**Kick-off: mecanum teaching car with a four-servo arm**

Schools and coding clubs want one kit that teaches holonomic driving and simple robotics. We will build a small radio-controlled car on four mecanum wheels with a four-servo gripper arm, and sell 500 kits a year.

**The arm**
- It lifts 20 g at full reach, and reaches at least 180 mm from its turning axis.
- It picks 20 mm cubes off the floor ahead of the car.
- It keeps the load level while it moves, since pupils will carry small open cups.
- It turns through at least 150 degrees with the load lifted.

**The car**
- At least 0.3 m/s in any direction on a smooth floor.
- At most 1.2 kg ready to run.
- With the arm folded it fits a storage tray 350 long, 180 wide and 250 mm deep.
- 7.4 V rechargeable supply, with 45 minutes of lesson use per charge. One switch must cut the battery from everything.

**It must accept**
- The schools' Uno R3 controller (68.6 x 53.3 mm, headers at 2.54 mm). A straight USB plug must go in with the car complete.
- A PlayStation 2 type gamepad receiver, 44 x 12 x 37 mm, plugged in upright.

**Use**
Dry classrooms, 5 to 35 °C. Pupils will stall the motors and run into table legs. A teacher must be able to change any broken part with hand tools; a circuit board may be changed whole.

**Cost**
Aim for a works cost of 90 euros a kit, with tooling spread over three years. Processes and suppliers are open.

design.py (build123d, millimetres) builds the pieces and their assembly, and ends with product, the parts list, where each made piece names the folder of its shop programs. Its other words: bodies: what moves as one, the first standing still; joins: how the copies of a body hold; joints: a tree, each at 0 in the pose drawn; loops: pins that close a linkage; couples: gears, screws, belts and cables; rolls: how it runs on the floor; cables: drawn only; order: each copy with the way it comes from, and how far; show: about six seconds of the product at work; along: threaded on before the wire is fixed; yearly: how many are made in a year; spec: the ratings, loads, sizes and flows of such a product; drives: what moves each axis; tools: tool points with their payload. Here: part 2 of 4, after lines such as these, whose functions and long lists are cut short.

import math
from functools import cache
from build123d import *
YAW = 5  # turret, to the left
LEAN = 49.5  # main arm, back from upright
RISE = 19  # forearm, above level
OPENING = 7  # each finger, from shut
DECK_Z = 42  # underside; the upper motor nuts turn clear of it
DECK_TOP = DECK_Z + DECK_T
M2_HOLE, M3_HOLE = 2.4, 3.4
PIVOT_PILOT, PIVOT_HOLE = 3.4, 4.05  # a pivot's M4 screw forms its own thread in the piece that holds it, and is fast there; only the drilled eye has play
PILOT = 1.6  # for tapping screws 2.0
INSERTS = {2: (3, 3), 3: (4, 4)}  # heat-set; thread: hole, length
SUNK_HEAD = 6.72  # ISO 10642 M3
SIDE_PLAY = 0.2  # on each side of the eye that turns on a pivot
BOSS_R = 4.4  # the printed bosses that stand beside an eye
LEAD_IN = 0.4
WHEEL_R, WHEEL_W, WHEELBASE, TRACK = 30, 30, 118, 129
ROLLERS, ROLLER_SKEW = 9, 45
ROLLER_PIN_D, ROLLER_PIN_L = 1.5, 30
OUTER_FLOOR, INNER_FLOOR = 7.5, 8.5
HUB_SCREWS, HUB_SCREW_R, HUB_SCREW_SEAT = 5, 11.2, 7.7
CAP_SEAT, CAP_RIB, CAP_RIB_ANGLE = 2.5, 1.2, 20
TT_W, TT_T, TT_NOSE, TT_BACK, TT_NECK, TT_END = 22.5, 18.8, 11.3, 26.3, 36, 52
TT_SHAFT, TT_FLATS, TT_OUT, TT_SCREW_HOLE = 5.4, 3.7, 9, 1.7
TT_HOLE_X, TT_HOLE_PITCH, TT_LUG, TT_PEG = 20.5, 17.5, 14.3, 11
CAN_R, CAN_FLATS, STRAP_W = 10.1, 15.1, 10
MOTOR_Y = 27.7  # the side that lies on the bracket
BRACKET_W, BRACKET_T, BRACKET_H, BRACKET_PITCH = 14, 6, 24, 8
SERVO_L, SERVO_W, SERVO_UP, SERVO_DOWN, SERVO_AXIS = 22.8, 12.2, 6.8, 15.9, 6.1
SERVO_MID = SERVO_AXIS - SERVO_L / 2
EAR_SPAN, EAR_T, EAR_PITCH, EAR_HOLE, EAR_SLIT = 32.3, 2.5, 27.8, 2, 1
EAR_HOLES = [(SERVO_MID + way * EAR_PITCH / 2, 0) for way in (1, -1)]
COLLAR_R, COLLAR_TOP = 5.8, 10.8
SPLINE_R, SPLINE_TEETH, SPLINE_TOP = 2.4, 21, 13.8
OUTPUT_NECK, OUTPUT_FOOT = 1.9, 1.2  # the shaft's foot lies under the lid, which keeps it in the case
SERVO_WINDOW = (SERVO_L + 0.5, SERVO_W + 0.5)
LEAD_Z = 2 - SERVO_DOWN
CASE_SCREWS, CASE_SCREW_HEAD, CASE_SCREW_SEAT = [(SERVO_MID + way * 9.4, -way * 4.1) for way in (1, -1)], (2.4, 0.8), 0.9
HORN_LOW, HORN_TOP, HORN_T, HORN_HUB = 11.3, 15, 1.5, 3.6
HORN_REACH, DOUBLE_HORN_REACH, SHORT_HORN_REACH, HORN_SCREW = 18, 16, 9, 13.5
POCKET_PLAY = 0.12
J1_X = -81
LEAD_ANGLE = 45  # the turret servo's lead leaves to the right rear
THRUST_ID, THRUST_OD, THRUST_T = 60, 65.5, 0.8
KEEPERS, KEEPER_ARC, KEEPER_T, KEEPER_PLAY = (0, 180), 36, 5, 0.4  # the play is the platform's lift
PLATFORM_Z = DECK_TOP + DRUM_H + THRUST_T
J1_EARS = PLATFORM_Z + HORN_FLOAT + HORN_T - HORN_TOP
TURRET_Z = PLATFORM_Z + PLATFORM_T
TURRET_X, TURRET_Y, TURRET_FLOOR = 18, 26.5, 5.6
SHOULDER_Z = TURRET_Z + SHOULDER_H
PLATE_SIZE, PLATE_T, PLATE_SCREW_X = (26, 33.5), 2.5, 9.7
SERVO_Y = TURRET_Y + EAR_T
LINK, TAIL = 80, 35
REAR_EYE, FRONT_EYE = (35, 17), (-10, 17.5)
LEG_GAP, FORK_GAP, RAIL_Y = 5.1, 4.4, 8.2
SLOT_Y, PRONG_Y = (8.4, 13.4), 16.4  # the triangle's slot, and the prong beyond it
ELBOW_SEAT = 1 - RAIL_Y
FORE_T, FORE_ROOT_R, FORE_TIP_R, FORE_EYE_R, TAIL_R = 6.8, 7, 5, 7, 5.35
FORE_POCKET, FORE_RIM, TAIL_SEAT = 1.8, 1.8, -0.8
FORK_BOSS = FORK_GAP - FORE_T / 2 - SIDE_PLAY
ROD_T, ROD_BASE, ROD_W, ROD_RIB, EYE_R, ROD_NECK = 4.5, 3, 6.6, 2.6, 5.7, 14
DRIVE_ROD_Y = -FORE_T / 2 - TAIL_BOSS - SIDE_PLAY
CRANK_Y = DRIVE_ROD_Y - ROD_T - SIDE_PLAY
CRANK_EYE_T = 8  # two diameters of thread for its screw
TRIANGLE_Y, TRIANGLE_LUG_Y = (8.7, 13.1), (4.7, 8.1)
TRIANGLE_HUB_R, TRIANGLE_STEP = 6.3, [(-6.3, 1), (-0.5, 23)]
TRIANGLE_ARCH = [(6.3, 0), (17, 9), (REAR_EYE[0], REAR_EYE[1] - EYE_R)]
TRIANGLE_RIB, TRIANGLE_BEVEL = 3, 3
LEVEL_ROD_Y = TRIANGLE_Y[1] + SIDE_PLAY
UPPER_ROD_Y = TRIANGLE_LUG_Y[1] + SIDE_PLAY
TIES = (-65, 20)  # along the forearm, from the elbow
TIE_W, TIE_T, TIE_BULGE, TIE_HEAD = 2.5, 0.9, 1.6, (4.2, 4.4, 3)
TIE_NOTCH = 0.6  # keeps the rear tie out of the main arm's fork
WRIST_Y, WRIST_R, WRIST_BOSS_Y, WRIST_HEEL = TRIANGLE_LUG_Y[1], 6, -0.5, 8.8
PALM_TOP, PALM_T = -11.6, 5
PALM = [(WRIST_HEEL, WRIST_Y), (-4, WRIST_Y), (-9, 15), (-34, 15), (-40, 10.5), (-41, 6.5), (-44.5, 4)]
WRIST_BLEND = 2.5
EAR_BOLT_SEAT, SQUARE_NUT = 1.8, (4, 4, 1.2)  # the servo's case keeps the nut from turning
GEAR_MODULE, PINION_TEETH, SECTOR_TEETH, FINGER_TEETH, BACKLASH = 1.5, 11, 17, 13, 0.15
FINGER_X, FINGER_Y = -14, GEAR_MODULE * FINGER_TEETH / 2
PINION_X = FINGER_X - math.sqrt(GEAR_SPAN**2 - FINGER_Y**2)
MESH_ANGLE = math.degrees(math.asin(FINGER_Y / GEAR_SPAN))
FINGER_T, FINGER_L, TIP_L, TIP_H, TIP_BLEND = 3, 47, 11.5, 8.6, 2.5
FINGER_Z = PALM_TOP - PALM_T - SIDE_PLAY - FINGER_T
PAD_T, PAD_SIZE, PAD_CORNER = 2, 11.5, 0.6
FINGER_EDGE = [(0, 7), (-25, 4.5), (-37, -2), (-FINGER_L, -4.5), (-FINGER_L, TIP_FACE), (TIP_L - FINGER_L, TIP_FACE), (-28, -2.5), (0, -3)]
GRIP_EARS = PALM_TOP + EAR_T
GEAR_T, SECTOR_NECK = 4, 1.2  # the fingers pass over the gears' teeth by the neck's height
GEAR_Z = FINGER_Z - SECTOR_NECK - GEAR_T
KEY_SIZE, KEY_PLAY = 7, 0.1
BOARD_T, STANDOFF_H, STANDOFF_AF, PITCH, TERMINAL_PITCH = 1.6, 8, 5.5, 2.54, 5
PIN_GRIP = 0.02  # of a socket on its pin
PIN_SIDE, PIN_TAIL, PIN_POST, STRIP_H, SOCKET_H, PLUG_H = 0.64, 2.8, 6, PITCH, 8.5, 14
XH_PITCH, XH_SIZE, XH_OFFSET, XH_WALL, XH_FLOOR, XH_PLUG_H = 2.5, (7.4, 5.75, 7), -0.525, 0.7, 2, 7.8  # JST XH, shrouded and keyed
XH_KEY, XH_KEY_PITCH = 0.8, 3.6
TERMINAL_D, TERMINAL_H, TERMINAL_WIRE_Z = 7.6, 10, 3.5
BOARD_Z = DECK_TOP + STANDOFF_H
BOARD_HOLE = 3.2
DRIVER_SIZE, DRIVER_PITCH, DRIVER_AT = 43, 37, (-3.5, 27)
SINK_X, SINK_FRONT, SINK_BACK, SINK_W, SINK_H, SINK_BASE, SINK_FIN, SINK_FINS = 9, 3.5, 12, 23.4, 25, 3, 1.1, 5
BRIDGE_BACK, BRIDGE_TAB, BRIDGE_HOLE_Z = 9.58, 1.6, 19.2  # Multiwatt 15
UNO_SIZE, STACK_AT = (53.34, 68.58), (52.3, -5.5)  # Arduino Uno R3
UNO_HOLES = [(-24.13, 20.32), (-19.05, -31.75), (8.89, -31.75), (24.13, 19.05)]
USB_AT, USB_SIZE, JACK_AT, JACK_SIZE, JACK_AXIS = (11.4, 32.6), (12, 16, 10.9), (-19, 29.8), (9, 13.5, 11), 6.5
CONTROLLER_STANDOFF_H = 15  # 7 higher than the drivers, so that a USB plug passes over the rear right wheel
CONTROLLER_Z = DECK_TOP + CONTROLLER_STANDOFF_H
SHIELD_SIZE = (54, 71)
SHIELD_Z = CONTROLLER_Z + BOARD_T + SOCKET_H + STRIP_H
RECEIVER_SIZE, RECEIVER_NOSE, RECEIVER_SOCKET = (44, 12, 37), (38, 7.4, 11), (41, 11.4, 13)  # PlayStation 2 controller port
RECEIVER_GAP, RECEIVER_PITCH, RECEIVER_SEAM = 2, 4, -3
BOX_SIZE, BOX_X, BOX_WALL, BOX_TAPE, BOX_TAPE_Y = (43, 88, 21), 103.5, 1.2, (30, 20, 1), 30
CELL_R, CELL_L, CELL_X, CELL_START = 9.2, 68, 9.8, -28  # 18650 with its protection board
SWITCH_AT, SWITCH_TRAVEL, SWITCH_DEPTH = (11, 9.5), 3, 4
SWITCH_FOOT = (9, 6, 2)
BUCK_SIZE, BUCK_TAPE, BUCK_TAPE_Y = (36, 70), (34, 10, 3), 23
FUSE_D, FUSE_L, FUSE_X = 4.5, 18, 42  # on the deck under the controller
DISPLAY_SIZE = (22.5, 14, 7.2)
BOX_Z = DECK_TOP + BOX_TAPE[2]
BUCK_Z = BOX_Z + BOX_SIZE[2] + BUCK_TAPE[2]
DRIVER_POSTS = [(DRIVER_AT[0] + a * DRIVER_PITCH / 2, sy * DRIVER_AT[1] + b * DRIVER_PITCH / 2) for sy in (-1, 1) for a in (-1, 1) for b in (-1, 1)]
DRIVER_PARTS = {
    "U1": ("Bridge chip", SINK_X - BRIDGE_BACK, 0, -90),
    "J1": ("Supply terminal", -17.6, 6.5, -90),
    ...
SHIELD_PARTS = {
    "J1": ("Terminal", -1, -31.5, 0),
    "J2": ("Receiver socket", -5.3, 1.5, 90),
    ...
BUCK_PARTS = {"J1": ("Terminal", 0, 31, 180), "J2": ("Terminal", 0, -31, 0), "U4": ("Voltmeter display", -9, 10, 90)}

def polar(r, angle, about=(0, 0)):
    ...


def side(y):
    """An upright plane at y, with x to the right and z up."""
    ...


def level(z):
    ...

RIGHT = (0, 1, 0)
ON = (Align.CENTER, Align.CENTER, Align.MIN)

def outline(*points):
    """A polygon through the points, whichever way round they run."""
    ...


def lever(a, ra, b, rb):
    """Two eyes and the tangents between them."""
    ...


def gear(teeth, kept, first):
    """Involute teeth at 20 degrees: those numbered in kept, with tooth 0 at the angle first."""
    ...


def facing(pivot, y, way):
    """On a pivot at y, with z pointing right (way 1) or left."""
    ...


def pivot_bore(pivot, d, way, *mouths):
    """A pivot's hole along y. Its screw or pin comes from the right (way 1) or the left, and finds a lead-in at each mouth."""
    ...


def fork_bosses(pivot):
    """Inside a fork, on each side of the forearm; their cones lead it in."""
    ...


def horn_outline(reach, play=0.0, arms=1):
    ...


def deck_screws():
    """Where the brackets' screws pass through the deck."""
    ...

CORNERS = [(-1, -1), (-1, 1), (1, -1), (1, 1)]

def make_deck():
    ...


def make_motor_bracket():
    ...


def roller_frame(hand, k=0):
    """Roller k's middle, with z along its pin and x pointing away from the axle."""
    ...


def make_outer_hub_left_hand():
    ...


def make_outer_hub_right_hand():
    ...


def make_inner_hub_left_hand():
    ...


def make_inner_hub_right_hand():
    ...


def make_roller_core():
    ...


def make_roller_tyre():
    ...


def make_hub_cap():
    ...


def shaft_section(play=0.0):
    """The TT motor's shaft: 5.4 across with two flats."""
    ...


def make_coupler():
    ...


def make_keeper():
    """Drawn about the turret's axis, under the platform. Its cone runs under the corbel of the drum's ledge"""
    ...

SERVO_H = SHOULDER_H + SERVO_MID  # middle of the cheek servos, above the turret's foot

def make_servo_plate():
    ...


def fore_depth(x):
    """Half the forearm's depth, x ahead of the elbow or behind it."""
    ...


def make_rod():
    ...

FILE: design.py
def make_triangle():
    low, high = TRIANGLE_STEP
    top = REAR_EYE[1] + EYE_R
    with BuildPart() as triangle:
        with BuildSketch(side(TRIANGLE_Y[0])):
            with BuildLine():
                ThreePointArc(*TRIANGLE_ARCH)
                ThreePointArc(TRIANGLE_ARCH[-1], (REAR_EYE[0] + EYE_R, REAR_EYE[1]), (REAR_EYE[0], top))
                Polyline((REAR_EYE[0], top), high, low, (-TRIANGLE_HUB_R, 0))
                ThreePointArc((-TRIANGLE_HUB_R, 0), (0, -TRIANGLE_HUB_R), TRIANGLE_ARCH[0])
            make_face()
        extrude(amount=TRIANGLE_Y[1] - TRIANGLE_Y[0], dir=RIGHT)
        with BuildSketch(side(TRIANGLE_LUG_Y[0])):  # the front eye steps aside for the upper rod
            add(outline(polar(EYE_R, 225, FRONT_EYE), (-5.5, 7.5), (-0.5, 7.5), (3.5, high[1]), (FRONT_EYE[0], FRONT_EYE[1] + EYE_R)))
            with Locations(FRONT_EYE):
                Circle(EYE_R)
        extrude(amount=TRIANGLE_LUG_Y[1] - TRIANGLE_LUG_Y[0], dir=RIGHT)
        with BuildSketch(side(TRIANGLE_LUG_Y[0])):
            add(outline((-4.5, 7.5), (-0.5, 7.5), (3.5, high[1] - 0.1), (-0.4, high[1] - 0.1)))
        extrude(amount=TRIANGLE_Y[0] - TRIANGLE_LUG_Y[0], dir=RIGHT)
        with BuildSketch(level(top - TRIANGLE_RIB)):
            add(outline((2, TRIANGLE_LUG_Y[0]), (5, TRIANGLE_LUG_Y[0]), (REAR_EYE[0] - EYE_R, TRIANGLE_Y[0]), (2, TRIANGLE_Y[0])))
        extrude(amount=TRIANGLE_RIB)
        step = Plane((low[0], TRIANGLE_Y[1], low[1]), x_dir=RIGHT, z_dir=(high[0] - low[0], 0, high[1] - low[1]))
        with BuildSketch(step.offset(TRIANGLE_HUB_R)):  # the step is bevelled on the right
            add(outline((-TRIANGLE_BEVEL, 0), (0, 0), (0, -TRIANGLE_BEVEL)))
        extrude(amount=top, mode=Mode.SUBTRACT)
        for eye, d, y in (((0, 0), PIVOT_HOLE, TRIANGLE_Y[0]), (REAR_EYE, PIVOT_PILOT, TRIANGLE_Y[0]), (FRONT_EYE, PIVOT_PILOT, TRIANGLE_LUG_Y[0])):
            add(pivot_bore(eye, d, -1, y), mode=Mode.SUBTRACT)
    return triangle.part


FRONT_EAR, REAR_EAR = [PINION_X - x for x, _ in EAR_HOLES]


def make_wrist():
    foot = PALM_TOP - PALM_T
    with BuildPart() as wrist:
        with BuildSketch(level(foot)):
            add(outline(*PALM, *[(x, -y) for x, y in PALM[::-1]]))
            with Locations((PINION_X - SERVO_MID, 0)):
                Rectangle(*SERVO_WINDOW, mode=Mode.SUBTRACT)
            for x, d in ((FRONT_EAR, PILOT), (REAR_EAR, M2_HOLE)):
                with Locations((x, 0)):
                    Circle(d / 2, mode=Mode.SUBTRACT)
            with Locations((FINGER_X, FINGER_Y), (FINGER_X, -FINGER_Y)):
                Circle(M3_HOLE / 2 - 0.1, mode=Mode.SUBTRACT)
        extrude(amount=PALM_T)
        with BuildSketch(level(foot)):  # the top eye stands over the rear ear, so its screw comes from below
            with Locations((REAR_EAR - 1.5, 0)):
                SlotCenterToCenter(3, 4.4)
        extrude(amount=EAR_BOLT_SEAT, mode=Mode.SUBTRACT)
        for y in (FORK_GAP, -WRIST_Y):
            with BuildSketch(side(y)):
                add(outline((-WRIST_R, 0), (-WRIST_R, PALM_TOP + 2), (-WRIST_R - 2, PALM_TOP), (WRIST_HEEL, PALM_TOP), polar(WRIST_R, 13)))
                Circle(WRIST_R)
                if y > 0:
                    add(lever((0, 0), WRIST_R, FRONT_EYE, EYE_R))
            extrude(amount=WRIST_Y - FORK_GAP, dir=RIGHT)
        with Locations(side(FORK_GAP)):
            with Locations(FRONT_EYE):
                Cone(EYE_R - 0.2, BOSS_R, FORK_GAP - WRIST_BOSS_Y, align=ON)
        with BuildPart():  # the boss blends into its cheek
            with Locations(facing(FRONT_EYE, FORK_GAP, -1)):
                Cone(BOSS_R + 2 * WRIST_BLEND, BOSS_R, WRIST_BLEND, align=ON)
            with BuildSketch(side(FORK_GAP)):
                add(lever((0, 0), WRIST_R - 0.8, FRONT_EYE, EYE_R - 0.8))
            extrude(amount=WRIST_BLEND, mode=Mode.INTERSECT)
        add(fork_bosses((0, 0)))
        with BuildSketch(side(0)):
            add(outline((WRIST_HEEL - 4, foot), (WRIST_HEEL, foot), (WRIST_HEEL, foot + 4.5)))
        extrude(amount=WRIST_Y, both=True, mode=Mode.SUBTRACT)
        add(pivot_bore((0, 0), PIVOT_PILOT, -1, -WRIST_Y, FORK_GAP - FORK_BOSS), mode=Mode.SUBTRACT)
        add(pivot_bore(FRONT_EYE, PIVOT_PILOT, -1, WRIST_BOSS_Y), mode=Mode.SUBTRACT)
    return wrist.part


def finger(hand):
    """hand 1 is the right finger. Drawn shut, about its pivot."""
    with BuildPart() as part:
        with BuildSketch():
            add(gear(FINGER_TEETH, range(-1, 4), -90) if hand > 0 else gear(FINGER_TEETH, range(-4, 2), 90 + 180 / FINGER_TEETH))
            add(outline(*[(x, hand * y) for x, y in FINGER_EDGE]))
            Circle(M3_HOLE / 2 - 0.1, mode=Mode.SUBTRACT)
        extrude(amount=FINGER_T)
        with BuildSketch():
            add(outline(*[(x, hand * y) for x, y in FINGER_EDGE[2:6]]))
        extrude(amount=TIP_H)
        fillet(part.edges().filter_by(lambda e: abs(e.center().Z - FINGER_T) < 0.01).sort_by_distance((TIP_L - FINGER_L - 0.7, -hand * 5, FINGER_T))[0], TIP_BLEND)
        if hand < 0:
            with BuildSketch():  # socket for the sector's square key
                Rectangle(KEY_SIZE + KEY_PLAY, KEY_SIZE + KEY_PLAY)
            extrude(amount=FINGER_T, mode=Mode.SUBTRACT)
    return part.part


def make_right_finger():
    return finger(1)


def make_left_finger():
    return finger(-1)


def make_sector():
    with BuildPart() as sector:
        with BuildSketch():
            add(gear(SECTOR_TEETH, range(-7, 4), 180 - MESH_ANGLE))
            add(outline(polar(8, 240), polar(8, -15), polar(20, -15), polar(20, -70), polar(20, 240)), mode=Mode.SUBTRACT)
            Circle(8)
        extrude(amount=GEAR_T)
        Cylinder(7.8, GEAR_T + SECTOR_NECK, align=ON)
        with BuildSketch(level(GEAR_T + SECTOR_NECK)):
            Rectangle(KEY_SIZE, KEY_SIZE)
        extrude(amount=FINGER_T)
        chamfer(sector.faces().sort_by(Axis.Z)[-1].edges(), LEAD_IN)
        Cylinder(M3_HOLE / 2 - 0.1, 20, mode=Mode.SUBTRACT)
    return sector.part


PINION_TOP = GRIP_EARS - COLLAR_TOP - 0.2 - GEAR_Z
PINION_POCKET = GRIP_EARS - HORN_TOP + HORN_T - GEAR_Z


def make_pinion():
    with BuildPart() as pinion:
        extrude(gear(PINION_TEETH, range(-4, 4), 180 / PINION_TEETH), amount=GEAR_T)
        Cylinder(COLLAR_R, PINION_TOP, align=ON)  # the hub alone reaches up to the servo, between the fingers
        Cylinder(HORN_HUB + POCKET_PLAY, 20, mode=Mode.SUBTRACT)
        with BuildSketch():
            add(horn_outline(SHORT_HORN_REACH, POCKET_PLAY), rotation=180)
        extrude(amount=PINION_POCKET, mode=Mode.SUBTRACT)
    return pinion.part


def make_finger_pad():
    with BuildPart() as pad:
        with BuildSketch():
            RectangleRounded(PAD_SIZE, PAD_SIZE, PAD_CORNER)
        extrude(amount=PAD_T)
    return pad.part


# Boards


def row(ways, pitch=PITCH, y=0.0):
    return [((k - (ways - 1) / 2) * pitch, y) for k in range(ways)]


LEADS = {  # piece: its leads, and the hole that each takes
    "Bridge chip": (row(8) + row(7, y=2 * PITCH), 1),
    "Supply terminal": (row(3, TERMINAL_PITCH), 1.3),
    "Terminal": (row(2, TERMINAL_PITCH), 1.3),
    "Signal header": (row(4), 1),
    "Servo header": (row(3), 1),
    "Supply header": (row(2, XH_PITCH), 1),
    "Sensor socket": (row(4), 0),  # surface-mounted, as it stands over the controller's barrel socket
    "Motor fuse": (row(2), 0),  # surface-mounted, like the servos' fuses
    "Servo fuse": (row(2), 0),
    "Receiver socket": (row(9, RECEIVER_PITCH), 1.2),
    "Voltmeter display": (row(6, y=-2 * PITCH) + row(6, y=2 * PITCH)[::-1], 0.8),
    **{f"Pin strip {ways} way": (row(ways), 1) for ways in (6, 8, 10)},
}
BOARD_CORNER = 1.5
DRIVER_HOLES = [(a * DRIVER_PITCH / 2, b * DRIVER_PITCH / 2) for a, b in CORNERS]
BUCK_HOLES = [(a * (BUCK_SIZE[0] / 2 - 4), b * (BUCK_SIZE[1] / 2 - 4)) for a, b in CORNERS]


def bare_board(size, holes, parts):
    with BuildPart() as board:
        with BuildSketch():
            RectangleRounded(*size, BOARD_CORNER)
            for hole in holes:
                with Locations(hole):
                    Circle(BOARD_HOLE / 2, mode=Mode.SUBTRACT)
            for piece, x, y, angle in parts.values():
                leads, hole = LEADS[piece]
                if hole:
                    with Locations(Location((x, y), angle)):
                        with Locations(*leads):
                            Circle(hole / 2, mode=Mode.SUBTRACT)
        extrude(amount=BOARD_T)
    return board.part


def make_driver_board():
    return bare_board((DRIVER_SIZE, DRIVER_SIZE), DRIVER_HOLES, DRIVER_PARTS)


def make_expansion_board():
    return bare_board(SHIELD_SIZE, [], SHIELD_PARTS)


def make_step_down_board():
    return bare_board(BUCK_SIZE, BUCK_HOLES, BUCK_PARTS)


def sink_section():
    """Corners of the heat sink's extrusion; the chip lies against x = 0."""
    half, step = SINK_W / 2, (SINK_W - SINK_FIN) / (SINK_FINS - 1)
    points = [(-SINK_FRONT, half), (-SINK_FRONT, half - SINK_FIN), (0, half - SINK_FIN), (0, SINK_FIN - half), (-SINK_FRONT, SINK_FIN - half), (-SINK_FRONT, -half)]
    for k in range(SINK_FINS):
        y = k * step - half
        points += [(SINK_BASE, y), (SINK_BACK, y), (SINK_BACK, y + SINK_FIN), (SINK_BASE, y + SINK_FIN)][k == 0 : 3 if k == SINK_FINS - 1 else 4]
    return points


def make_heat_sink():
    with BuildPart() as sink:
        extrude(outline(*sink_section()), amount=SINK_H)
        with Locations(Location((0, 0, BRIDGE_HOLE_Z), (0, -90, 0))):
            Hole(1.5)
    return sink.part


# Bought: fasteners


def screw(d, length, head_d, head_h, drive="cross", tip=0.0):
    """Pan head with a cross (ISO 7045, ISO 7049), or cap head with a hexagon socket (ISO 4762)."""
    with BuildPart() as part:
        with BuildSketch(Plane.XZ):
            with BuildLine():
                point = (0.1 * d, -length), (d / 2, tip - length)
                blunt = (0.38 * d, -length), (d / 2, 0.12 * d - length)
                Polyline((0, head_h), (0, -length), *(point if tip else blunt), (d / 2, 0), (head_d / 2, 0))
                if drive == "cross":
                    Line((head_d / 2, 0), (head_d / 2, 0.45 * head_h))
                    ThreePointArc((head_d / 2, 0.45 * head_h), (0.4 * head_d, 0.8 * head_h), (0.25 * head_d, head_h))
                    Line((0.25 * head_d, head_h), (0, head_h))
                else:
                    Polyline((head_d / 2, 0), (head_d / 2, 0.9 * head_h), (0.45 * head_d, head_h), (0, head_h))
            make_face()
        revolve()
        with BuildSketch(level(head_h)):
            if drive == "cross":
                Rectangle(0.55 * head_d, 0.13 * head_d)
                Rectangle(0.13 * head_d, 0.55 * head_d)
            else:
                RegularPolygon(0.375 * d, 6, major_radius=False)
        extrude(amount=-0.55 * head_h, mode=Mode.SUBTRACT)
    return part.part


def make_pan_screw(d, length):
    return screw(d, length, *{2: (4, 1.6), 3: (5.6, 2.4), 4: (8, 3.1)}[d])


def make_cap_screw(length):
    return screw(4, length, 7, 4, "socket")


def make_tapping_screw(d, length):
    return screw(d, length, *{2: (3.8, 1.66), 2.2: (4.2, 1.8)}[d], tip=0.8 * d)


def make_button_screw(length):
    with BuildPart() as part:  # ISO 7380 M3
        with BuildSketch(Plane.XZ):
            with BuildLine():
                Polyline((1.2, 1.65), (0, 1.65), (0, -length), (1.15, -length), (1.5, 0.36 - length), (1.5, 0), (2.85, 0), (2.85, 0.25))
                ThreePointArc((2.85, 0.25), (2.6, 0.66), (1.2, 1.65))
            make_face()
        revolve()
        with BuildSketch(level(1.65)):
            RegularPolygon(1, 6, major_radius=False)
        extrude(amount=-1.1, mode=Mode.SUBTRACT)
    return part.part


def make_insert(thread):
    d, length = INSERTS[thread]
    with BuildPart() as insert:
        with BuildSketch():
            Circle(d / 2)
            Circle(thread / 2, mode=Mode.SUBTRACT)
        extrude(amount=-length)
    return insert.part


def make_sunk_screw():
    with BuildPart() as part:
        with BuildSketch(Plane.XZ):
            add(outline((0, 0), (SUNK_HEAD / 2, 0), (1.5, 1.5 - SUNK_HEAD / 2), (1.5, -5.6), (1.15, -6), (0, -6)))
        revolve()
        with BuildSketch():
            RegularPolygon(1, 6, major_radius=False)
        extrude(amount=-1.3, mode=Mode.SUBTRACT)
    return part.part


def make_nut(d, flats, height, collar=0.0):
    """Hexagon nut; with a collar, a nylon-insert nut."""
    with BuildPart() as nut:
        Cylinder(0.58 * flats, height, align=ON)
        chamfer(nut.edges().filter_by(GeomType.CIRCLE), 0.07 * flats)
        with BuildSketch():
            RegularPolygon(flats / 2, 6, major_radius=False)
        extrude(amount=height, mode=Mode.INTERSECT)
        if collar:
            Cylinder(0.47 * flats, height + collar, align=ON)
            fillet(nut.edges().filter_by(GeomType.CIRCLE).sort_by(Axis.Z)[-1], 0.12 * flats)
        Cylinder(d / 2, height + collar, align=ON, mode=Mode.SUBTRACT)
    return nut.part


def make_square_nut():
    with BuildPart() as nut:  # DIN 562 M2
        Box(*SQUARE_NUT, align=ON)
        Hole(1)
    return nut.part


def make_standoff(height):
    with BuildPart() as standoff:
        Cylinder(0.59 * STANDOFF_AF, height, align=ON)
        chamfer(standoff.edges().filter_by(GeomType.CIRCLE), 0.08 * STANDOFF_AF)
        with BuildSketch():
            RegularPolygon(STANDOFF_AF / 2, 6, major_radius=False, rotation=30)
        extrude(amount=height, mode=Mode.INTERSECT)
        Cylinder(1.5, height, align=ON, mode=Mode.SUBTRACT)
    return standoff.part


def make_thrust_washer():
    with BuildPart() as washer:
        Cylinder(THRUST_OD / 2, THRUST_T, align=ON)
        Hole(THRUST_ID / 2)
    return washer.part


def make_dowel(d, length):
    with BuildPart() as dowel:
        Cylinder(d / 2, length, align=ON)
        chamfer(dowel.edges().filter_by(GeomType.CIRCLE), 0.1 * d)
    return dowel.part


def make_cable_tie(on_tail):
    """Round the forearm and the gripper's lead. Its head lies on the right, but on the tail, which passes the triangle, on top."""
    y, z = FORE_T / 2, TAIL_R - TIE_NOTCH if on_tail else fore_depth(TIES[0] + TIE_W / 2)
    loop = lambda more: outline((y + more, -z - more), (y + more, z + more), (-y - more, z + more), (-y - TIE_BULGE - more, 2.4), (-y - TIE_BULGE - more, -2.4), (-y - more, -z - more))
    with BuildPart() as tie:
        with BuildSketch(Plane.YZ) as strap:
            add(loop(TIE_T))
            fillet(strap.vertices(), TIE_T)
            add(loop(0), mode=Mode.SUBTRACT)
        extrude(amount=TIE_W / 2, both=True)
        with Locations(Pos(0, 1, z + TIE_NOTCH) if on_tail else facing((0, 0), y, 1)):
            Box(*TIE_HEAD, align=ON)
    return tie.part


# Bought: drives


def make_gearbox():
    with BuildPart() as box:
        with Locations((TT_NOSE, 0, 0)):
            Box(TT_NOSE + TT_BACK, TT_W, TT_T, align=(Align.MAX, Align.CENTER, Align.MIN))
        fillet(box.edges().filter_by(Axis.Z).group_by(Axis.X)[-1], 5)
        chamfer(box.faces().filter_by(Axis.Z).edges(), 0.5)
        with BuildSketch(Plane.YZ.offset(-TT_BACK)):  # the neck that takes the motor
            with Locations((0, TT_T / 2)):
                Circle(CAN_R + 0.9)
                Rectangle(TT_W, CAN_FLATS + 1.8, mode=Mode.INTERSECT)
        extrude(amount=TT_BACK - TT_NECK)
        with Locations((3.5 - TT_NECK, 0, TT_T / 2)):
            Box(4, 5, CAN_FLATS + 4.4)  # hooks for the strap
        with BuildSketch(level(TT_T / 2)):
            with Locations((TT_LUG - 2, 0)):
                SlotCenterToCenter(4, 5.4)
            with Locations((TT_LUG, 0)):
                Circle(1.5, mode=Mode.SUBTRACT)
        extrude(amount=1.5, both=True)
        Cylinder(4.5, TT_T + 0.8, align=ON)
        with Locations((-TT_PEG, 0, -2)):
            Cylinder(2, 2, align=ON)
        with Locations((-TT_HOLE_X, 0, 0)):
            with GridLocations(0, TT_HOLE_PITCH, 1, 2):
                Cylinder(1.55, 3 * TT_T, mode=Mode.SUBTRACT)
        Cylinder(TT_SHAFT / 2 + 0.1, 3 * TT_T, mode=Mode.SUBTRACT)
    return box.part


MOTOR_TAB = 7.4


def make_wheel_motor():
    with BuildPart() as motor:
        with BuildSketch(Plane.YZ.offset(-TT_NECK)):
            with Locations((0, TT_T / 2)):
                Circle(CAN_R)
                Rectangle(TT_W, CAN_FLATS, mode=Mode.INTERSECT)
        extrude(amount=TT_NECK - TT_END + 2)
        with Locations(Location((1 - TT_END, 0, TT_T / 2), (0, 90, 0))):
            Cylinder(4.5, 2)
            with GridLocations(0, 2 * MOTOR_TAB, 1, 2):
                Box(2.2, 0.4, 2)  # solder tabs
    return motor.part


def make_motor_strap():
    with BuildPart() as strap:
        with BuildSketch(side(0)) as band:
            with Locations((-TT_BACK - 1, TT_T / 2)):
                Rectangle(TT_END - TT_BACK - 0.2, CAN_FLATS + 3.4, align=(Align.MAX, Align.CENTER))
                fillet(band.vertices().group_by(Axis.X)[0], 2)
                Rectangle(TT_END - TT_BACK - 1, CAN_FLATS + 1.8, align=(Align.MAX, Align.CENTER), mode=Mode.SUBTRACT)
        extrude(amount=STRAP_W / 2, both=True)
        with Locations((3.5 - TT_NECK, 0, TT_T / 2)):
            Box(4.2, 5.2, 2 * TT_T, mode=Mode.SUBTRACT)
    return strap.part


def make_wheel_shaft():
    with BuildPart() as shaft:
        with BuildSketch(level(-TT_OUT)):
            add(shaft_section())
        extrude(amount=TT_T + 2 * TT_OUT)
        Cylinder(TT_SHAFT / 2, TT_T, align=ON)
        with Locations((0, 0, TT_T + TT_OUT)):
            Hole(TT_SCREW_HOLE / 2, 8)
    return shaft.part


def case_screw_head():
    """Of a screw that closes the servo; it is drawn as one with the case"""
    d, height = CASE_SCREW_HEAD
    with BuildPart() as head:
        Cylinder(d / 2, height, align=ON)
        fillet(head.faces().sort_by(Axis.Z)[-1].edges(), height / 2)
        with BuildSketch(level(height)):
            Rectangle(0.55 * d, 0.15 * d)
            Rectangle(0.15 * d, 0.55 * d)
        extrude(amount=-height / 2, mode=Mode.SUBTRACT)
    return head.part


def make_servo_case():
    with BuildPart() as case:
        with BuildSketch(level(-SERVO_DOWN)):
            with Locations((SERVO_MID, 0)):
                RectangleRounded(SERVO_L, SERVO_W, 0.8)
        extrude(amount=SERVO_DOWN + SERVO_UP)
        fillet(case.faces().sort_by(Axis.Z)[0].edges(), 0.5)
        for z in (3.6, 4 - SERVO_DOWN):  # seams between lid, middle and floor
            with BuildSketch(level(z)):
                with Locations((SERVO_MID, 0)):
                    Rectangle(SERVO_L + 1, SERVO_W + 1)
                    RectangleRounded(SERVO_L - 0.4, SERVO_W - 0.4, 0.6, mode=Mode.SUBTRACT)
            extrude(amount=0.25, mode=Mode.SUBTRACT)
        with BuildSketch():
            with Locations((SERVO_MID, 0)):
                RectangleRounded(EAR_SPAN, SERVO_W, 1)
            with Locations(*EAR_HOLES):
                Circle(EAR_HOLE / 2, mode=Mode.SUBTRACT)
            with Locations(*[(SERVO_MID + way * EAR_SPAN / 2, 0) for way in (1, -1)]):
                Rectangle(EAR_SPAN - EAR_PITCH, EAR_SLIT, mode=Mode.SUBTRACT)
        extrude(amount=EAR_T)
        with BuildSketch(level(SERVO_UP)):
            Circle(COLLAR_R)
            with Locations((-COLLAR_R - 0.8, 0)):
                Circle(2.8)
        extrude(amount=COLLAR_TOP - SERVO_UP)
        with Locations((0, 0, COLLAR_TOP)):
            Hole(OUTPUT_NECK + 0.1, 2)
        with Locations((0, 0, COLLAR_TOP - 2)):
            Cylinder(SPLINE_R + 0.1, OUTPUT_FOOT + 0.05, align=ON, mode=Mode.SUBTRACT)
        with Locations((0, 0, COLLAR_TOP)):
            Hole(SPLINE_R + 0.1, 0.2)
        with Locations((SERVO_AXIS, 0, LEAD_Z)):
            Box(3, 4.2, 1.8, mode=Mode.SUBTRACT)
        with Locations(*[(x, y, -SERVO_DOWN) for x, y in CASE_SCREWS]):
            Cylinder(CASE_SCREW_HEAD[0] / 2 + 0.1, CASE_SCREW_SEAT, align=ON, mode=Mode.SUBTRACT)
        with Locations(*[Location((x, y, CASE_SCREW_SEAT - SERVO_DOWN), (180, 0, 0)) for x, y in CASE_SCREWS]):
            add(case_screw_head())
    return case.part


def spline(play=0.0):
    """The servo's output: 4.8 across, 21 teeth."""
    return outline(*[polar(SPLINE_R + play - 0.25 * (k % 2), k * 180 / SPLINE_TEETH) for k in range(2 * SPLINE_TEETH)])


def make_servo_output():
    with BuildPart() as output:
        with Locations((0, 0, COLLAR_TOP - 2)):
            Cylinder(OUTPUT_NECK, 2, align=ON)
            Cylinder(SPLINE_R, OUTPUT_FOOT, align=ON)
        with BuildSketch(level(COLLAR_TOP)):
            add(spline())
        extrude(amount=SPLINE_TOP - COLLAR_TOP)
        with Locations((0, 0, SPLINE_TOP)):
            Hole(1, 4.4)
    return output.part


def make_horn(reach, arms=1):
    with BuildPart() as horn:
        with Locations((0, 0, HORN_LOW)):
            Cylinder(HORN_HUB, HORN_TOP - HORN_LOW, align=ON)
        with BuildSketch(level(HORN_TOP - HORN_T)):
            add(horn_outline(reach, arms=arms))
            for x, r in ((6.5, 0.5), (8.5, 0.5), (10.5, 0.5), (HORN_SCREW, 1.1 if arms == 1 else 0.5)):  # a single arm's last hole is opened for its screw
                if x < reach - 1:
                    with PolarLocations(x, arms):
                        Circle(r, mode=Mode.SUBTRACT)
        extrude(amount=HORN_T)
        extrude(spline(0.01), amount=SPLINE_TOP, mode=Mode.SUBTRACT)
        Cylinder(1.1, HORN_TOP, align=ON, mode=Mode.SUBTRACT)
    return horn.part


# Bought: electrical


def tails(piece, side_length=PIN_SIDE):
    """The leads of a piece that stands on a board."""
    with BuildSketch() as leads:
        with Locations(*LEADS[piece][0]):
            Rectangle(side_length, side_length)
    return leads.sketch


def make_terminal(piece):
    poles = LEADS[piece][0]
    with BuildPart() as block:
        with BuildSketch(Plane.YZ):
            half = TERMINAL_D / 2
            add(outline((-half, 0), (half, 0), (half, 6), (half - 1.3, TERMINAL_H), (1.3 - half, TERMINAL_H), (-half, 6.6)))
        extrude(amount=len(poles) * TERMINAL_PITCH / 2, both=True)
        with Locations(*poles):
            with Locations((0, -half, TERMINAL_WIRE_Z)):
                Box(3.4, 9, 4, mode=Mode.SUBTRACT)
            with Locations((0, 0, TERMINAL_H)):
                Hole(1.8, 1.6)
            with Locations((0, 0, TERMINAL_H - 1.6)):
                Box(3.2, 0.7, 1.4, mode=Mode.SUBTRACT)  # the screw's slot
        extrude(tails(piece, 0.8), amount=-PIN_TAIL)
    return block.part


def make_header(piece):
    with BuildPart() as header:
        Box(len(LEADS[piece][0]) * PITCH, PITCH, STRIP_H, align=ON)
        extrude(tails(piece), amount=STRIP_H + PIN_POST)
        extrude(tails(piece), amount=-PIN_TAIL)
    return header.part


def make_socket(ways, height):
    """A row of sockets at 2.54: on a board, or as the plug of a lead, whose wires enter from above."""
    with BuildPart() as socket:
        Box(ways * PITCH, PITCH - 0.04, height, align=ON)
        with Locations(*row(ways)):
            if height == PLUG_H:
                Box(PIN_SIDE, PIN_SIDE - PIN_GRIP, PIN_POST + 0.5, align=ON, mode=Mode.SUBTRACT)
                with Locations((0, 0, height)):
                    Box(1.8, 1.8, 6, mode=Mode.SUBTRACT)
                with Locations((0, PITCH / 2, 4.5)):
                    Box(1.5, 0.6, 3, mode=Mode.SUBTRACT)  # latch windows
            else:
                with Locations((0, 0, height)):
                    Box(PIN_SIDE, PIN_SIDE - PIN_GRIP, 2 * PIN_POST + 1, mode=Mode.SUBTRACT)
    return socket.part


def make_sensor_socket():
    leads = LEADS["Sensor socket"][0]
    with BuildPart() as socket:
        add(make_socket(len(leads), SOCKET_H))
        with Locations(*[(x, (-1) ** (k + 1) * PITCH / 2) for k, (x, _) in enumerate(leads)]):
            Box(PIN_SIDE, 2, 0.3, align=ON)  # solder feet, to each side in turn
    return socket.part


def xh_section(play):
    """The plug's body, with the two keys that let it into its shroud one way only."""
    length, width = XH_SIZE[0] - 2 * (XH_WALL + play), XH_SIZE[1] - 2 * (XH_WALL + play)
    with BuildSketch() as section:
        with Locations((0, XH_OFFSET)):
            Rectangle(length, width)
        with Locations((0, XH_OFFSET + width / 2)):
            with GridLocations(XH_KEY_PITCH, 0, 2, 1):
                Rectangle(XH_KEY - 2 * play, 2 * XH_WALL)
    return section.sketch


def make_supply_header():
    with BuildPart() as header:
        with Locations((0, XH_OFFSET, 0)):
            Box(*XH_SIZE, align=ON)
        with BuildSketch(level(XH_FLOOR)):
            add(xh_section(0))
        extrude(amount=XH_SIZE[2], mode=Mode.SUBTRACT)
        extrude(tails("Supply header"), amount=XH_SIZE[2] - 0.6)
        extrude(tails("Supply header"), amount=-PIN_TAIL)
    return header.part


def make_supply_plug():
    with BuildPart() as plug:
        extrude(xh_section(0.1), amount=XH_PLUG_H)
        with Locations((0, XH_OFFSET, XH_PLUG_H - 1)):
            Box(XH_SIZE[0], XH_SIZE[1] - 2 * XH_WALL, 1, align=ON)  # flange to pull it by
        with Locations(*LEADS["Supply header"][0]):
            Box(PIN_SIDE, PIN_SIDE - PIN_GRIP, XH_SIZE[2] - XH_FLOOR, align=ON, mode=Mode.SUBTRACT)
            with Locations((0, 0, XH_PLUG_H)):
                Box(1.8, 1.8, 4.6, mode=Mode.SUBTRACT)
    return plug.part


def make_pin_plug(ways):
    """The plug of an extension lead, whose pins stand out below."""
    with BuildPart() as plug:
        add(make_socket(ways, PLUG_H))
        with Locations(*row(ways)):
            Box(PIN_SIDE, PIN_SIDE, 2 * PIN_POST + 1)
    return plug.part


def make_bridge_chip():
    with BuildPart() as chip:
        with Locations((0, BRIDGE_BACK, 4.5)):
            Box(20, 5, 10.7, align=(Align.CENTER, Align.MAX, Align.MIN))
        with BuildSketch(Plane.YZ):
            add(outline((-0.2, 0), (0.2, 0), (0.2, 2), (5.3, 4.4), (5.3, 4.9), (-0.2, 2.3)))
        bent = extrude(amount=0.35, both=True, mode=Mode.PRIVATE)
        with Locations(*row(8)):
            add(bent)
        with Locations(*row(7, y=2 * PITCH)):
            Box(0.7, 0.4, 5, align=ON)
        extrude(tails("Bridge chip", 0.4), amount=-PIN_TAIL)
    return chip.part


def make_bridge_tab():
    with BuildPart() as tab:
        with BuildSketch(side(BRIDGE_BACK)):
            add(outline((-10, 15.2), (10, 15.2), (10, 20.5), (8.5, 22), (-8.5, 22), (-10, 20.5)))
            with Locations((0, BRIDGE_HOLE_Z)):
                Circle(1.85, mode=Mode.SUBTRACT)
        extrude(amount=BRIDGE_TAB)
    return tab.part


def make_display():
    with BuildPart() as display:
        Box(*DISPLAY_SIZE, align=ON)
        with BuildSketch(level(DISPLAY_SIZE[2])):  # the segments' windows
            with GridLocations(7.5, 0, 3, 1):
                with GridLocations(0, 4.3, 1, 3):
                    Rectangle(3, 0.8)
                with GridLocations(4.2, 4.3, 2, 2):
                    Rectangle(0.8, 3.2)
        extrude(amount=-0.2, mode=Mode.SUBTRACT)
        extrude(tails("Voltmeter display", 0.45), amount=-PIN_TAIL)
    return display.part


def make_receiver_socket():
    length, width, height = RECEIVER_SOCKET
    with BuildPart() as socket:
        with BuildSketch():
            RectangleRounded(length, width, 3)
        extrude(amount=height)
        with BuildSketch(level(height)):
            RectangleRounded(RECEIVER_NOSE[0], RECEIVER_NOSE[1] - PIN_GRIP, 2)
        extrude(amount=RECEIVER_GAP - RECEIVER_NOSE[2], mode=Mode.SUBTRACT)
        extrude(tails("Receiver socket", 0.8), amount=-PIN_TAIL)
    return socket.part


def make_receiver():
    length, width, height = RECEIVER_SIZE
    with BuildPart() as receiver:
        Box(*RECEIVER_SIZE, align=ON)
        fillet(receiver.edges(), 1.5)
        with BuildSketch(side(width / 2)):  # grooves for the thumb
            with BuildLine() as arcs:
                for r in (16, 19, 22):
                    CenterArc((0, height / 5), r, 60, 60)
            trace(arcs.edges(), 1)
        extrude(amount=0.4, mode=Mode.SUBTRACT)
        for way in (1, -1):
            with BuildSketch(Plane.YZ.offset(way * length / 2)):  # two curved steps in each narrow side
                with BuildLine() as arcs:
                    for z in (8, 27):
                        CenterArc((RECEIVER_SEAM, z + 10), 10, -90, 62)
                trace(arcs.edges(), 1)
            extrude(amount=0.5, both=True, mode=Mode.SUBTRACT)
        with Locations((0, 1, height)):
            Box(6, 3, 0.8, mode=Mode.SUBTRACT)  # window of its lamps
        with BuildSketch(side(RECEIVER_SEAM)):  # seam of the two shells
            with Locations((0, height / 2)):
                Rectangle(length + 1, height + 1)
                RectangleRounded(length - 0.6, height - 0.6, 1.2, mode=Mode.SUBTRACT)
        extrude(amount=0.15, both=True, mode=Mode.SUBTRACT)
        with BuildSketch(level(1)):
            RectangleRounded(*RECEIVER_NOSE[:2], 2)
        extrude(amount=-RECEIVER_NOSE[2] - 1)
    return receiver.part

def make_controller():
    x, y = UNO_SIZE[0] / 2, UNO_SIZE[1] / 2
    with BuildPart() as board:
        with BuildSketch():
            add(outline((-x, y), (-x, 2.5 - y), (2.5 - x, 2.5 - y), (5 - x, -y - 0.5), (11.4, -y - 0.5), (14, 2.5 - y), (x - 1.5, 2.5 - y), (x, 4 - y), (x, y)))
            with Locations(*UNO_HOLES):
                Circle(BOARD_HOLE / 2, mode=Mode.SUBTRACT)
        extrude(amount=BOARD_T)
    return board.part


def make_usb_socket():
    with BuildPart() as socket:  # USB type B
        Box(*USB_SIZE, align=ON)
        fillet(socket.edges().filter_by(Axis.Y), 0.6)
        with BuildSketch(side(USB_SIZE[1] / 2)):
            add(outline((-4.2, 1.6), (4.2, 1.6), (4.2, 7.9), (2.8, 9.4), (-2.8, 9.4), (-4.2, 7.9)))
            with Locations((0, 5.4)):
                Rectangle(5.4, 3, mode=Mode.SUBTRACT)
        extrude(amount=8.5, mode=Mode.SUBTRACT)
    return socket.part


def make_barrel_socket():
    width, length, height = JACK_SIZE
    with BuildPart() as socket:  # 5.5 x 2.1
        with BuildSketch(side(length / 2)):
            with Locations((0, JACK_AXIS)):
                Circle(4)
            Rectangle(8, JACK_AXIS, align=(Align.CENTER, Align.MIN))
        extrude(amount=length)
        with Locations((0, length / 2, 0)):
            Box(width, 3.5, height, align=(Align.CENTER, Align.MAX, Align.MIN))
        with BuildSketch(side(length / 2)):
            with Locations((0, JACK_AXIS)):
                Circle(3.1)
                Circle(1, mode=Mode.SUBTRACT)
        extrude(amount=9, mode=Mode.SUBTRACT)
    return socket.part


def make_block(length, width, height, corner=0.3):
    with BuildPart() as block:
        with BuildSketch():
            RectangleRounded(length, width, corner)
        extrude(amount=height)
    return block.part


def make_programming_header():
    with BuildPart() as header:
        Box(3 * PITCH, 2 * PITCH, STRIP_H, align=ON)
        with GridLocations(PITCH, PITCH, 3, 2):
            Box(PIN_SIDE, PIN_SIDE, STRIP_H + PIN_POST, align=ON)
    return header.part


BOX_RIM = BOX_SIZE[2] - BOX_WALL
CELL_Z, CONTACT_T, CONTACT_SIZE, CONTACT_SUNK = 1 + CELL_R, 1.4, 8, 1
BOX_ROOM = (CELL_START - CONTACT_T, CELL_START + CELL_L + CONTACT_T)
# The lid slides 4 to the left and lifts off, with the step-down board on it. Shut, its tongue lies in the right end wall, its two hooks under lugs on the sides,
# and a pip on its left end in a dimple. The pip's ramp lifts that end 0.3 over a length of 14, which takes some 7 N at the thumb
LID_TRAVEL, LID_SKIRT_Z, LID_SKIRT_T, LID_PLAY = 4, 13, 2, 0.1
CATCH_Z, CATCH_T, TONGUE_W, TONGUE_GRIP, TONGUE_WINDOW = 17.2, 1.1, 7, 2, (11.5, 2.6, 1.5)
HOOK_Y, HOOK_L, HOOK_GRIP = -24, 3.5, 0.8
PIP_Y, PIP_W, PIP_H, PIP_TOP, PIP_FOOT = -38, 8, 0.4, 1, 2.4
THUMB_AT, THUMB_GROOVE, THUMB_PITCH = (12, 39.5), (12, 0.8, 0.6), 2
BOX_LEADS = (-11.5, 6)


def pip_section(z):
    return outline(*[(PIP_Y + way * run / 2, z - drop) for way in (1, -1) for run, drop in ((PIP_FOOT, 0), (PIP_TOP, PIP_H))[::way]])


def make_battery_box():
    width, length, _ = BOX_SIZE
    with BuildPart() as box:
        with BuildSketch():
            RectangleRounded(width, length, 2)
        extrude(amount=BOX_RIM)
        fillet(box.faces().sort_by(Axis.Z)[0].edges(), 1)
        with BuildSketch(side(BOX_ROOM[1])):  # a trough for each cell
            with Locations((0, CELL_Z + 3)):
                Rectangle(width - 2 * BOX_WALL, BOX_RIM, align=(Align.CENTER, Align.MIN))
            with Locations((-CELL_X, CELL_Z + 5.25), (CELL_X, CELL_Z + 5.25)):
                SlotCenterToCenter(10, 2 * CELL_R + 0.5, 90)
        extrude(amount=BOX_ROOM[1] - BOX_ROOM[0], mode=Mode.SUBTRACT)
        with BuildSketch(side(BOX_ROOM[1] + CONTACT_SUNK)):
            with Locations((-CELL_X, CELL_Z), (CELL_X, CELL_Z)):
                RectangleRounded(CONTACT_SIZE - PIN_GRIP, CONTACT_SIZE - PIN_GRIP, 0.3)
        extrude(amount=BOX_ROOM[1] - BOX_ROOM[0] + 2 * CONTACT_SUNK, mode=Mode.SUBTRACT)
        for wide, high, depth in ((TONGUE_W + 0.5, CATCH_T + 2 * LID_PLAY, length / 2 - BOX_ROOM[1]), TONGUE_WINDOW):  # slot for the lid's tongue
            with Locations((0, length / 2, CATCH_Z + CATCH_T + LID_PLAY)):
                Box(wide, depth, high, align=(Align.CENTER, Align.MAX, Align.MAX), mode=Mode.SUBTRACT)
        with Locations(*[(way * (width / 2 - BOX_WALL), HOOK_Y, BOX_RIM) for way in (1, -1)]):  # lugs for its hooks
            Box(2 * HOOK_GRIP, HOOK_L, BOX_RIM - CATCH_Z - CATCH_T - LID_PLAY, align=(Align.CENTER, Align.MIN, Align.MAX))
        with BuildSketch(Plane.YZ):
            add(pip_section(BOX_RIM))
        extrude(amount=PIP_W / 2 + LID_PLAY, both=True, mode=Mode.SUBTRACT)
        with Locations((0, -length / 2, LID_SKIRT_Z - LID_PLAY)):  # rebate for its skirt
            Box(width, 2 * (LID_SKIRT_T + LID_PLAY), BOX_RIM, align=ON, mode=Mode.SUBTRACT)
        for size, at, depth in (((7, 4), (1.5, 11), 0.5), ((3.5, 2), (1.5, 11.5), 1.5), ((4 + SWITCH_TRAVEL, 4), SWITCH_AT, SWITCH_DEPTH), ((4, 11), (BOX_LEADS[0], 7.5), 3)):
            with BuildSketch(side(-length / 2)):
                with Locations(at):
                    Rectangle(*size)
            extrude(amount=-depth, mode=Mode.SUBTRACT)
        with BuildSketch(side(SWITCH_DEPTH - length / 2)):  # the switch's foot slides behind the wall
            with Locations(SWITCH_AT):
                Rectangle(SWITCH_FOOT[0] + SWITCH_TRAVEL + 0.2, SWITCH_FOOT[1] + 0.2)
        extrude(amount=SWITCH_FOOT[2] + 0.1, mode=Mode.SUBTRACT)
    return box.part


def make_battery_switch():
    with BuildPart() as switch:
        Box(*SWITCH_FOOT, align=ON)
        add(make_block(4, 3.8, SWITCH_DEPTH + 1.5))
    return switch.part


def make_battery_lid():
    width, length, _ = BOX_SIZE
    low, high = CATCH_Z - BOX_RIM, CATCH_Z + CATCH_T - BOX_RIM
    hook = lambda heel, toe: [(heel - CATCH_T, 0), (heel - CATCH_T, low), (toe, low), (toe, high), (heel, high), (heel, 0)]
    with BuildPart() as lid:
        with BuildSketch(level(BOX_WALL)):
            RectangleRounded(width, length, 2)
        extrude(amount=LID_SKIRT_Z - BOX_SIZE[2])
        fillet(lid.faces().sort_by(Axis.Z)[-1].edges(), 0.8)
        with Locations((0, LID_SKIRT_T - length / 2, 0)):  # a skirt stays over the switch's end
            Box(width, length, BOX_RIM, align=(Align.CENTER, Align.MIN, Align.MAX), mode=Mode.SUBTRACT)
        with BuildSketch(Plane.YZ):
            add(outline(*hook(BOX_ROOM[1] - LID_PLAY, BOX_ROOM[1] + TONGUE_GRIP)))
        extrude(amount=TONGUE_W / 2, both=True)
        with BuildSketch(side(HOOK_Y)):
            wall = width / 2 - BOX_WALL - LID_PLAY
            for way in (1, -1):
                add(outline(*[(way * x, z) for x, z in hook(wall - HOOK_GRIP, wall)]))
        extrude(amount=HOOK_L, dir=RIGHT)
        with BuildSketch(Plane.YZ):
            add(pip_section(0))
        extrude(amount=PIP_W / 2, both=True)
        with Locations((*THUMB_AT, BOX_WALL)):  # grip for the thumb, clear of the board and its wires
            with GridLocations(0, THUMB_PITCH, 1, 3):
                Box(*THUMB_GROOVE, mode=Mode.SUBTRACT)
    return lid.part


def make_pack_fuse():
    with BuildPart() as fuse:  # in its heat-shrink sleeve; a lead enters each end
        Cylinder(FUSE_D / 2, FUSE_L)
        fillet(fuse.edges().filter_by(GeomType.CIRCLE), 1)
        with Locations((0, 0, FUSE_L / 2), (0, 0, -FUSE_L / 2)):
            Cylinder(0.8, 4, mode=Mode.SUBTRACT)
    return fuse.part


def make_cell():
    with BuildPart() as cell:
        Cylinder(CELL_R, CELL_L - 1.2, align=ON)
        chamfer(cell.edges().filter_by(GeomType.CIRCLE), 0.4)
        Cylinder(3.3, CELL_L, align=ON)
    return cell.part


# Places


def frame(at, z_dir, x_dir=None):
    return Location(Plane(at, x_dir=x_dir or ((1, 0, 0) if abs(z_dir[0]) < 0.5 else (0, 1, 0)), z_dir=z_dir))


def shifted(point, by):
    return point[0] + by[0], point[1] + by[1]


def spot(place, *xyz):
    return [round(v, 4) for v in (place * Pos(*xyz)).position]


def heading(place, *xyz):
    return [round(b - a, 4) for a, b in zip(spot(place, 0, 0, 0), spot(place, *xyz))]


UP, DOWN = (0, 0, 1), (0, 0, -1)
FLIP = Rot(180, 0, 0)

# Wheels, in the order of CORNERS; the top rollers form an X
WHEEL_NAMES = ["front left", "front right", "rear left", "rear right"]
WHEEL_TURNS = [26, 12, 30, 20]
HANDS = [sx * sy for sx, sy in CORNERS]
MOTORS = [frame((sx * WHEELBASE / 2, sy * MOTOR_Y, WHEEL_R), (0, sy, 0), (sx, 0, 0)) for sx, sy in CORNERS]
WHEELS = [frame((sx * WHEELBASE / 2, sy * TRACK / 2, WHEEL_R), (0, sy, 0)) * Rot(0, 0, turn) for (sx, sy), turn in zip(CORNERS, WHEEL_TURNS)]
ROLLER_PLACES = [wheel * roller_frame(hand, k) for wheel, hand in zip(WHEELS, HANDS) for k in range(ROLLERS)]
BRACKETS = [Pos(sx * (WHEELBASE / 2 - TT_HOLE_X), sy * (MOTOR_Y - BRACKET_T / 2), DECK_Z) for sx, sy in CORNERS]
MOTOR_BOLTS = [motor * Pos(-TT_HOLE_X, way * TT_HOLE_PITCH / 2, 0) for motor in MOTORS for way in (1, -1)]

# Boards
DRIVERS = [Location((DRIVER_AT[0], sy * DRIVER_AT[1], BOARD_Z), (0, 0, turn)) for sy, turn in ((-1, 0), (1, -90))]
CONTROLLER, SHIELD = Pos(*STACK_AT, CONTROLLER_Z), Pos(*STACK_AT, SHIELD_Z)
BOX, BUCK = Pos(BOX_X, 0, BOX_Z), Pos(BOX_X, 0, BUCK_Z)
BOARDS = {"Driver board-1": (DRIVERS[0], DRIVER_PARTS), "Driver board-2": (DRIVERS[1], DRIVER_PARTS), "Expansion board-1": (SHIELD, SHIELD_PARTS), "Step-down board-1": (BUCK, BUCK_PARTS)}
LEFT_DRIVER, RIGHT_DRIVER, EXPANSION, STEP_DOWN = BOARDS


def fitted(board, ref):
    """Where a part stands on its board; pin strips hang under it."""
    place, parts = BOARDS[board]
    piece, x, y, angle = parts[ref]
    return place * Location((x, y, 0), (0, 0, angle)) * (FLIP if piece.startswith("Pin strip") else Pos(0, 0, BOARD_T))


def fittings(piece):
    return [(board, ref) for board, (_, parts) in BOARDS.items() for ref in parts if parts[ref][0] == piece]


def all_fitted(piece, lift=0.0):
    return [fitted(*where) * Pos(0, 0, lift) for where in fittings(piece)]


RECEIVER = fitted(EXPANSION, "J2") * Pos(0, 0, RECEIVER_SOCKET[2] + RECEIVER_GAP)
FUSE = frame((FUSE_X, 0, DECK_TOP + FUSE_D / 2), RIGHT)
EXTENSION = frame((9, -2.5, 112.5), (23, -10, 8.5), (10, 23, 0))  # where the gripper's lead is plugged into its extension
ON_CONTROLLER = CONTROLLER * Pos(0, 0, BOARD_T)

# Arm: pivots as (x, z) in the turret's plane
TURRET = Pos(J1_X, 0, 0) * Rot(0, 0, YAW)
SHOULDER = (0, SHOULDER_Z)
ELBOW = polar(LINK, 90 - LEAN, SHOULDER)
WRIST = polar(LINK, 180 - RISE, ELBOW)
TAIL_PIN, CRANK_PIN = polar(TAIL, -RISE, ELBOW), polar(TAIL, -RISE, SHOULDER)
LUG_PIN, REAR_PIN = shifted(SHOULDER, REAR_EYE), shifted(ELBOW, REAR_EYE)
FRONT_PIN, TOP_PIN = shifted(ELBOW, FRONT_EYE), shifted(WRIST, FRONT_EYE)


def link(pivot, tilt=0.0):
    return TURRET * Pos(pivot[0], 0, pivot[1]) * Rot(0, tilt, 0)


def across(pivot, y, way, angle=0.0):
    """On a pivot at y, with z pointing right (way 1) or left, and x at the angle in the turret's plane."""
    x, z = polar(1, angle)
    return TURRET * frame((pivot[0], y, pivot[1]), (0, way, 0), (x, 0, z))


FOREARM, HAND = link(ELBOW, RISE), link(WRIST)
PINION_ANGLE = 360 / PINION_TEETH - MESH_ANGLE - OPENING * SECTOR_TEETH / PINION_TEETH
RIGHT_FINGER, LEFT_FINGER = [HAND * Pos(FINGER_X, hand * FINGER_Y, FINGER_Z) * Rot(0, 0, -hand * OPENING) for hand in (1, -1)]
PINION = HAND * Pos(PINION_X, 0, GEAR_Z) * Rot(0, 0, PINION_ANGLE)
SERVOS = [  # turret, shoulder, elbow, gripper
    Pos(J1_X, 0, J1_EARS) * Rot(0, 0, LEAD_ANGLE),
    across(SHOULDER, SERVO_Y, -1, 90),
    across(SHOULDER, -SERVO_Y, 1, 90),
    HAND * frame((PINION_X, 0, GRIP_EARS), DOWN, (-1, 0, 0)),
]
HORNS = [TURRET * Pos(0, 0, J1_EARS), across(SHOULDER, SERVO_Y, -1, 90 - LEAN), across(SHOULDER, -SERVO_Y, 1, -RISE), SERVOS[3] * Rot(0, 0, -PINION_ANGLE)]
KEEPER_PLACES = [TURRET * Pos(0, 0, PLATFORM_Z) * Rot(0, 0, angle) for angle in KEEPERS]
PLATES = [across((0, TURRET_Z + SERVO_H), way * SERVO_Y, way, 90 + 90 * way) for way in (1, -1)]
PLATE_BOLTS = [plate * Pos(way * PLATE_SCREW_X, 0, 0) for plate in PLATES for way in (1, -1)]

# The elbow's screw is driven until its head just touches the left cheek, and its nut, run up against the prong, locks it there.
PIVOTS = {  # place, its screw, y under the head, the way the head points, y under the nut, the body that holds it; each screw stands two pitches or more through its lock nut
    "elbow": (ELBOW, "Cap screw M4x30", ELBOW_SEAT, -1, PRONG_Y, "main arm"),
    "tail": (TAIL_PIN, "Screw M4x16", TAIL_SEAT, 1, DRIVE_ROD_Y - ROD_T - SIDE_PLAY, "forearm"),
    "crank": (CRANK_PIN, "Cap screw M4x20", DRIVE_ROD_Y + SIDE_PLAY, 1, CRANK_Y - CRANK_EYE_T, "crank"),
    "lug": (LUG_PIN, "Cap screw M4x20", LEVEL_ROD_Y - SIDE_PLAY, -1, TURRET_Y, "turret"),
    "rear eye": (REAR_PIN, "Screw M4x16", TRIANGLE_Y[0], -1, LEVEL_ROD_Y + ROD_T + SIDE_PLAY, "triangle"),
    "front eye": (FRONT_PIN, "Screw M4x16", TRIANGLE_LUG_Y[0], -1, UPPER_ROD_Y + ROD_T + SIDE_PLAY, "triangle"),
    "wrist": (WRIST, "Screw M4x25", -WRIST_Y, -1, WRIST_Y, "wrist"),
    "wrist top": (TOP_PIN, "Screw M4x20", WRIST_BOSS_Y, -1, UPPER_ROD_Y + ROD_T + SIDE_PLAY, "wrist"),
}


def pivot_screws(kind):
    return [across(at, y, way) for at, name, y, way, *_ in PIVOTS.values() if name == kind]


if __name__ == "__main__":
    outer_hubs, inner_hubs = {1: make_outer_hub_left_hand(), -1: make_outer_hub_right_hand()}, {1: make_inner_hub_left_hand(), -1: make_inner_hub_right_hand()}
    tyre, core, roller_pin, cap, coupler = make_roller_tyre(), make_roller_core(), make_dowel(ROLLER_PIN_D, ROLLER_PIN_L), make_hub_cap(), make_coupler()
    gearbox, motor, strap, shaft, bracket = make_gearbox(), make_wheel_motor(), make_motor_strap(), make_wheel_shaft(), make_motor_bracket()
    servo, output, horn, plate, rod, pad = make_servo_case(), make_servo_output(), make_horn(HORN_REACH), make_servo_plate(), make_rod(), make_finger_pad()
    driver, sink, chip, tab = make_driver_board(), make_heat_sink(), make_bridge_chip(), make_bridge_tab()
    terminal, supply_terminal = make_terminal("Terminal"), make_terminal("Supply terminal")
    headers = {piece: make_header(piece) for piece in LEADS if piece in ("Signal header", "Servo header") or "strip" in piece}
    plugs, sockets = {ways: make_socket(ways, PLUG_H) for ways in (3, 4)}, {ways: make_socket(ways, SOCKET_H) for ways in (6, 8, 10)}
    pan = {size: make_pan_screw(*size) for size in ((2, 5), (2, 8), (2, 10), (2, 12), (3, 5), (3, 6), (3, 8), (3, 10), (3, 30), (4, 16), (4, 20), (4, 25))}
    tapping = {size: make_tapping_screw(*size) for size in ((2, 7), (2, 12), (2.2, 25))}
    nut_m2, lock_m3, lock_m4 = make_nut(2, 4, 1.6), make_nut(3, 5.5, 2.4, 1.6), make_nut(4, 7, 3.2, 1.8)
    standoff, controller_standoff = make_standoff(STANDOFF_H), make_standoff(CONTROLLER_STANDOFF_H)
    sunk_screw, cell, contact = make_sunk_screw(), make_cell(), make_block(CONTACT_SIZE, CONTACT_SIZE, CONTACT_T + CONTACT_SUNK)
    insert, small_insert, button_screw, keeper = make_insert(3), make_insert(2), make_button_screw(8), make_keeper()
    box_tape, board_tape, capacitor = make_block(*BOX_TAPE), make_block(*BUCK_TAPE), make_block(6.3, 6.3, 5.4, 3.1)
    chip_fuse = make_block(3.2, 1.6, 1)
    assembly = Compound(
        children=[
            Pos(0, 0, DECK_Z) * make_deck(),  # Deck-1
            *[place * bracket for place in BRACKETS],  # Motor bracket
            *[Pos(x, y, DECK_TOP) * pan[3, 8] for x, y in deck_screws()],  # Bracket screw
            *[place * gearbox for place in MOTORS],  # Gearbox
            *[place * motor for place in MOTORS],  # Wheel motor
            *[place * strap for place in MOTORS],  # Motor strap
            *[place * Pos(0, 0, MOTOR_Y - TRACK / 2) * shaft for place in WHEELS],  # Wheel shaft
            *[place * Pos(0, 0, TT_T) * pan[3, 30] for place in MOTOR_BOLTS],  # Motor screw
            *[place * Pos(0, 0, -BRACKET_T) * FLIP * lock_m3 for place in MOTOR_BOLTS],  # Motor nut
            *[place * Pos(0, 0, -INNER_FLOOR) * coupler for place in WHEELS],  # Coupler
            *[place * outer_hubs[1] for place, hand in zip(WHEELS, HANDS) if hand > 0],  # Outer hub left hand
            *[place * outer_hubs[-1] for place, hand in zip(WHEELS, HANDS) if hand < 0],  # Outer hub right hand
            *[place * FLIP * inner_hubs[1] for place, hand in zip(WHEELS, HANDS) if hand > 0],  # Inner hub left hand
            *[place * FLIP * inner_hubs[-1] for place, hand in zip(WHEELS, HANDS) if hand < 0],  # Inner hub right hand
            *[place * tyre for place in ROLLER_PLACES],  # Roller tyre
            *[place * core for place in ROLLER_PLACES],  # Roller core
            *[place * Pos(0, 0, -ROLLER_PIN_L / 2) * roller_pin for place in ROLLER_PLACES],  # Roller pin
            *[place * FLIP * Pos(*polar(HUB_SCREW_R, k * 360 / HUB_SCREWS), HUB_SCREW_SEAT) * tapping[2, 12] for place in WHEELS for k in range(HUB_SCREWS)],  # Hub screw
            *[place * Pos(0, 0, OUTER_FLOOR) * cap for place in WHEELS],  # Hub cap
            *[place * Pos(0, 0, OUTER_FLOOR + CAP_SEAT) * tapping[2.2, 25] for place in WHEELS],  # Wheel screw
            *[Pos(x, y, DECK_TOP) * standoff for x, y in DRIVER_POSTS],  # Standoff
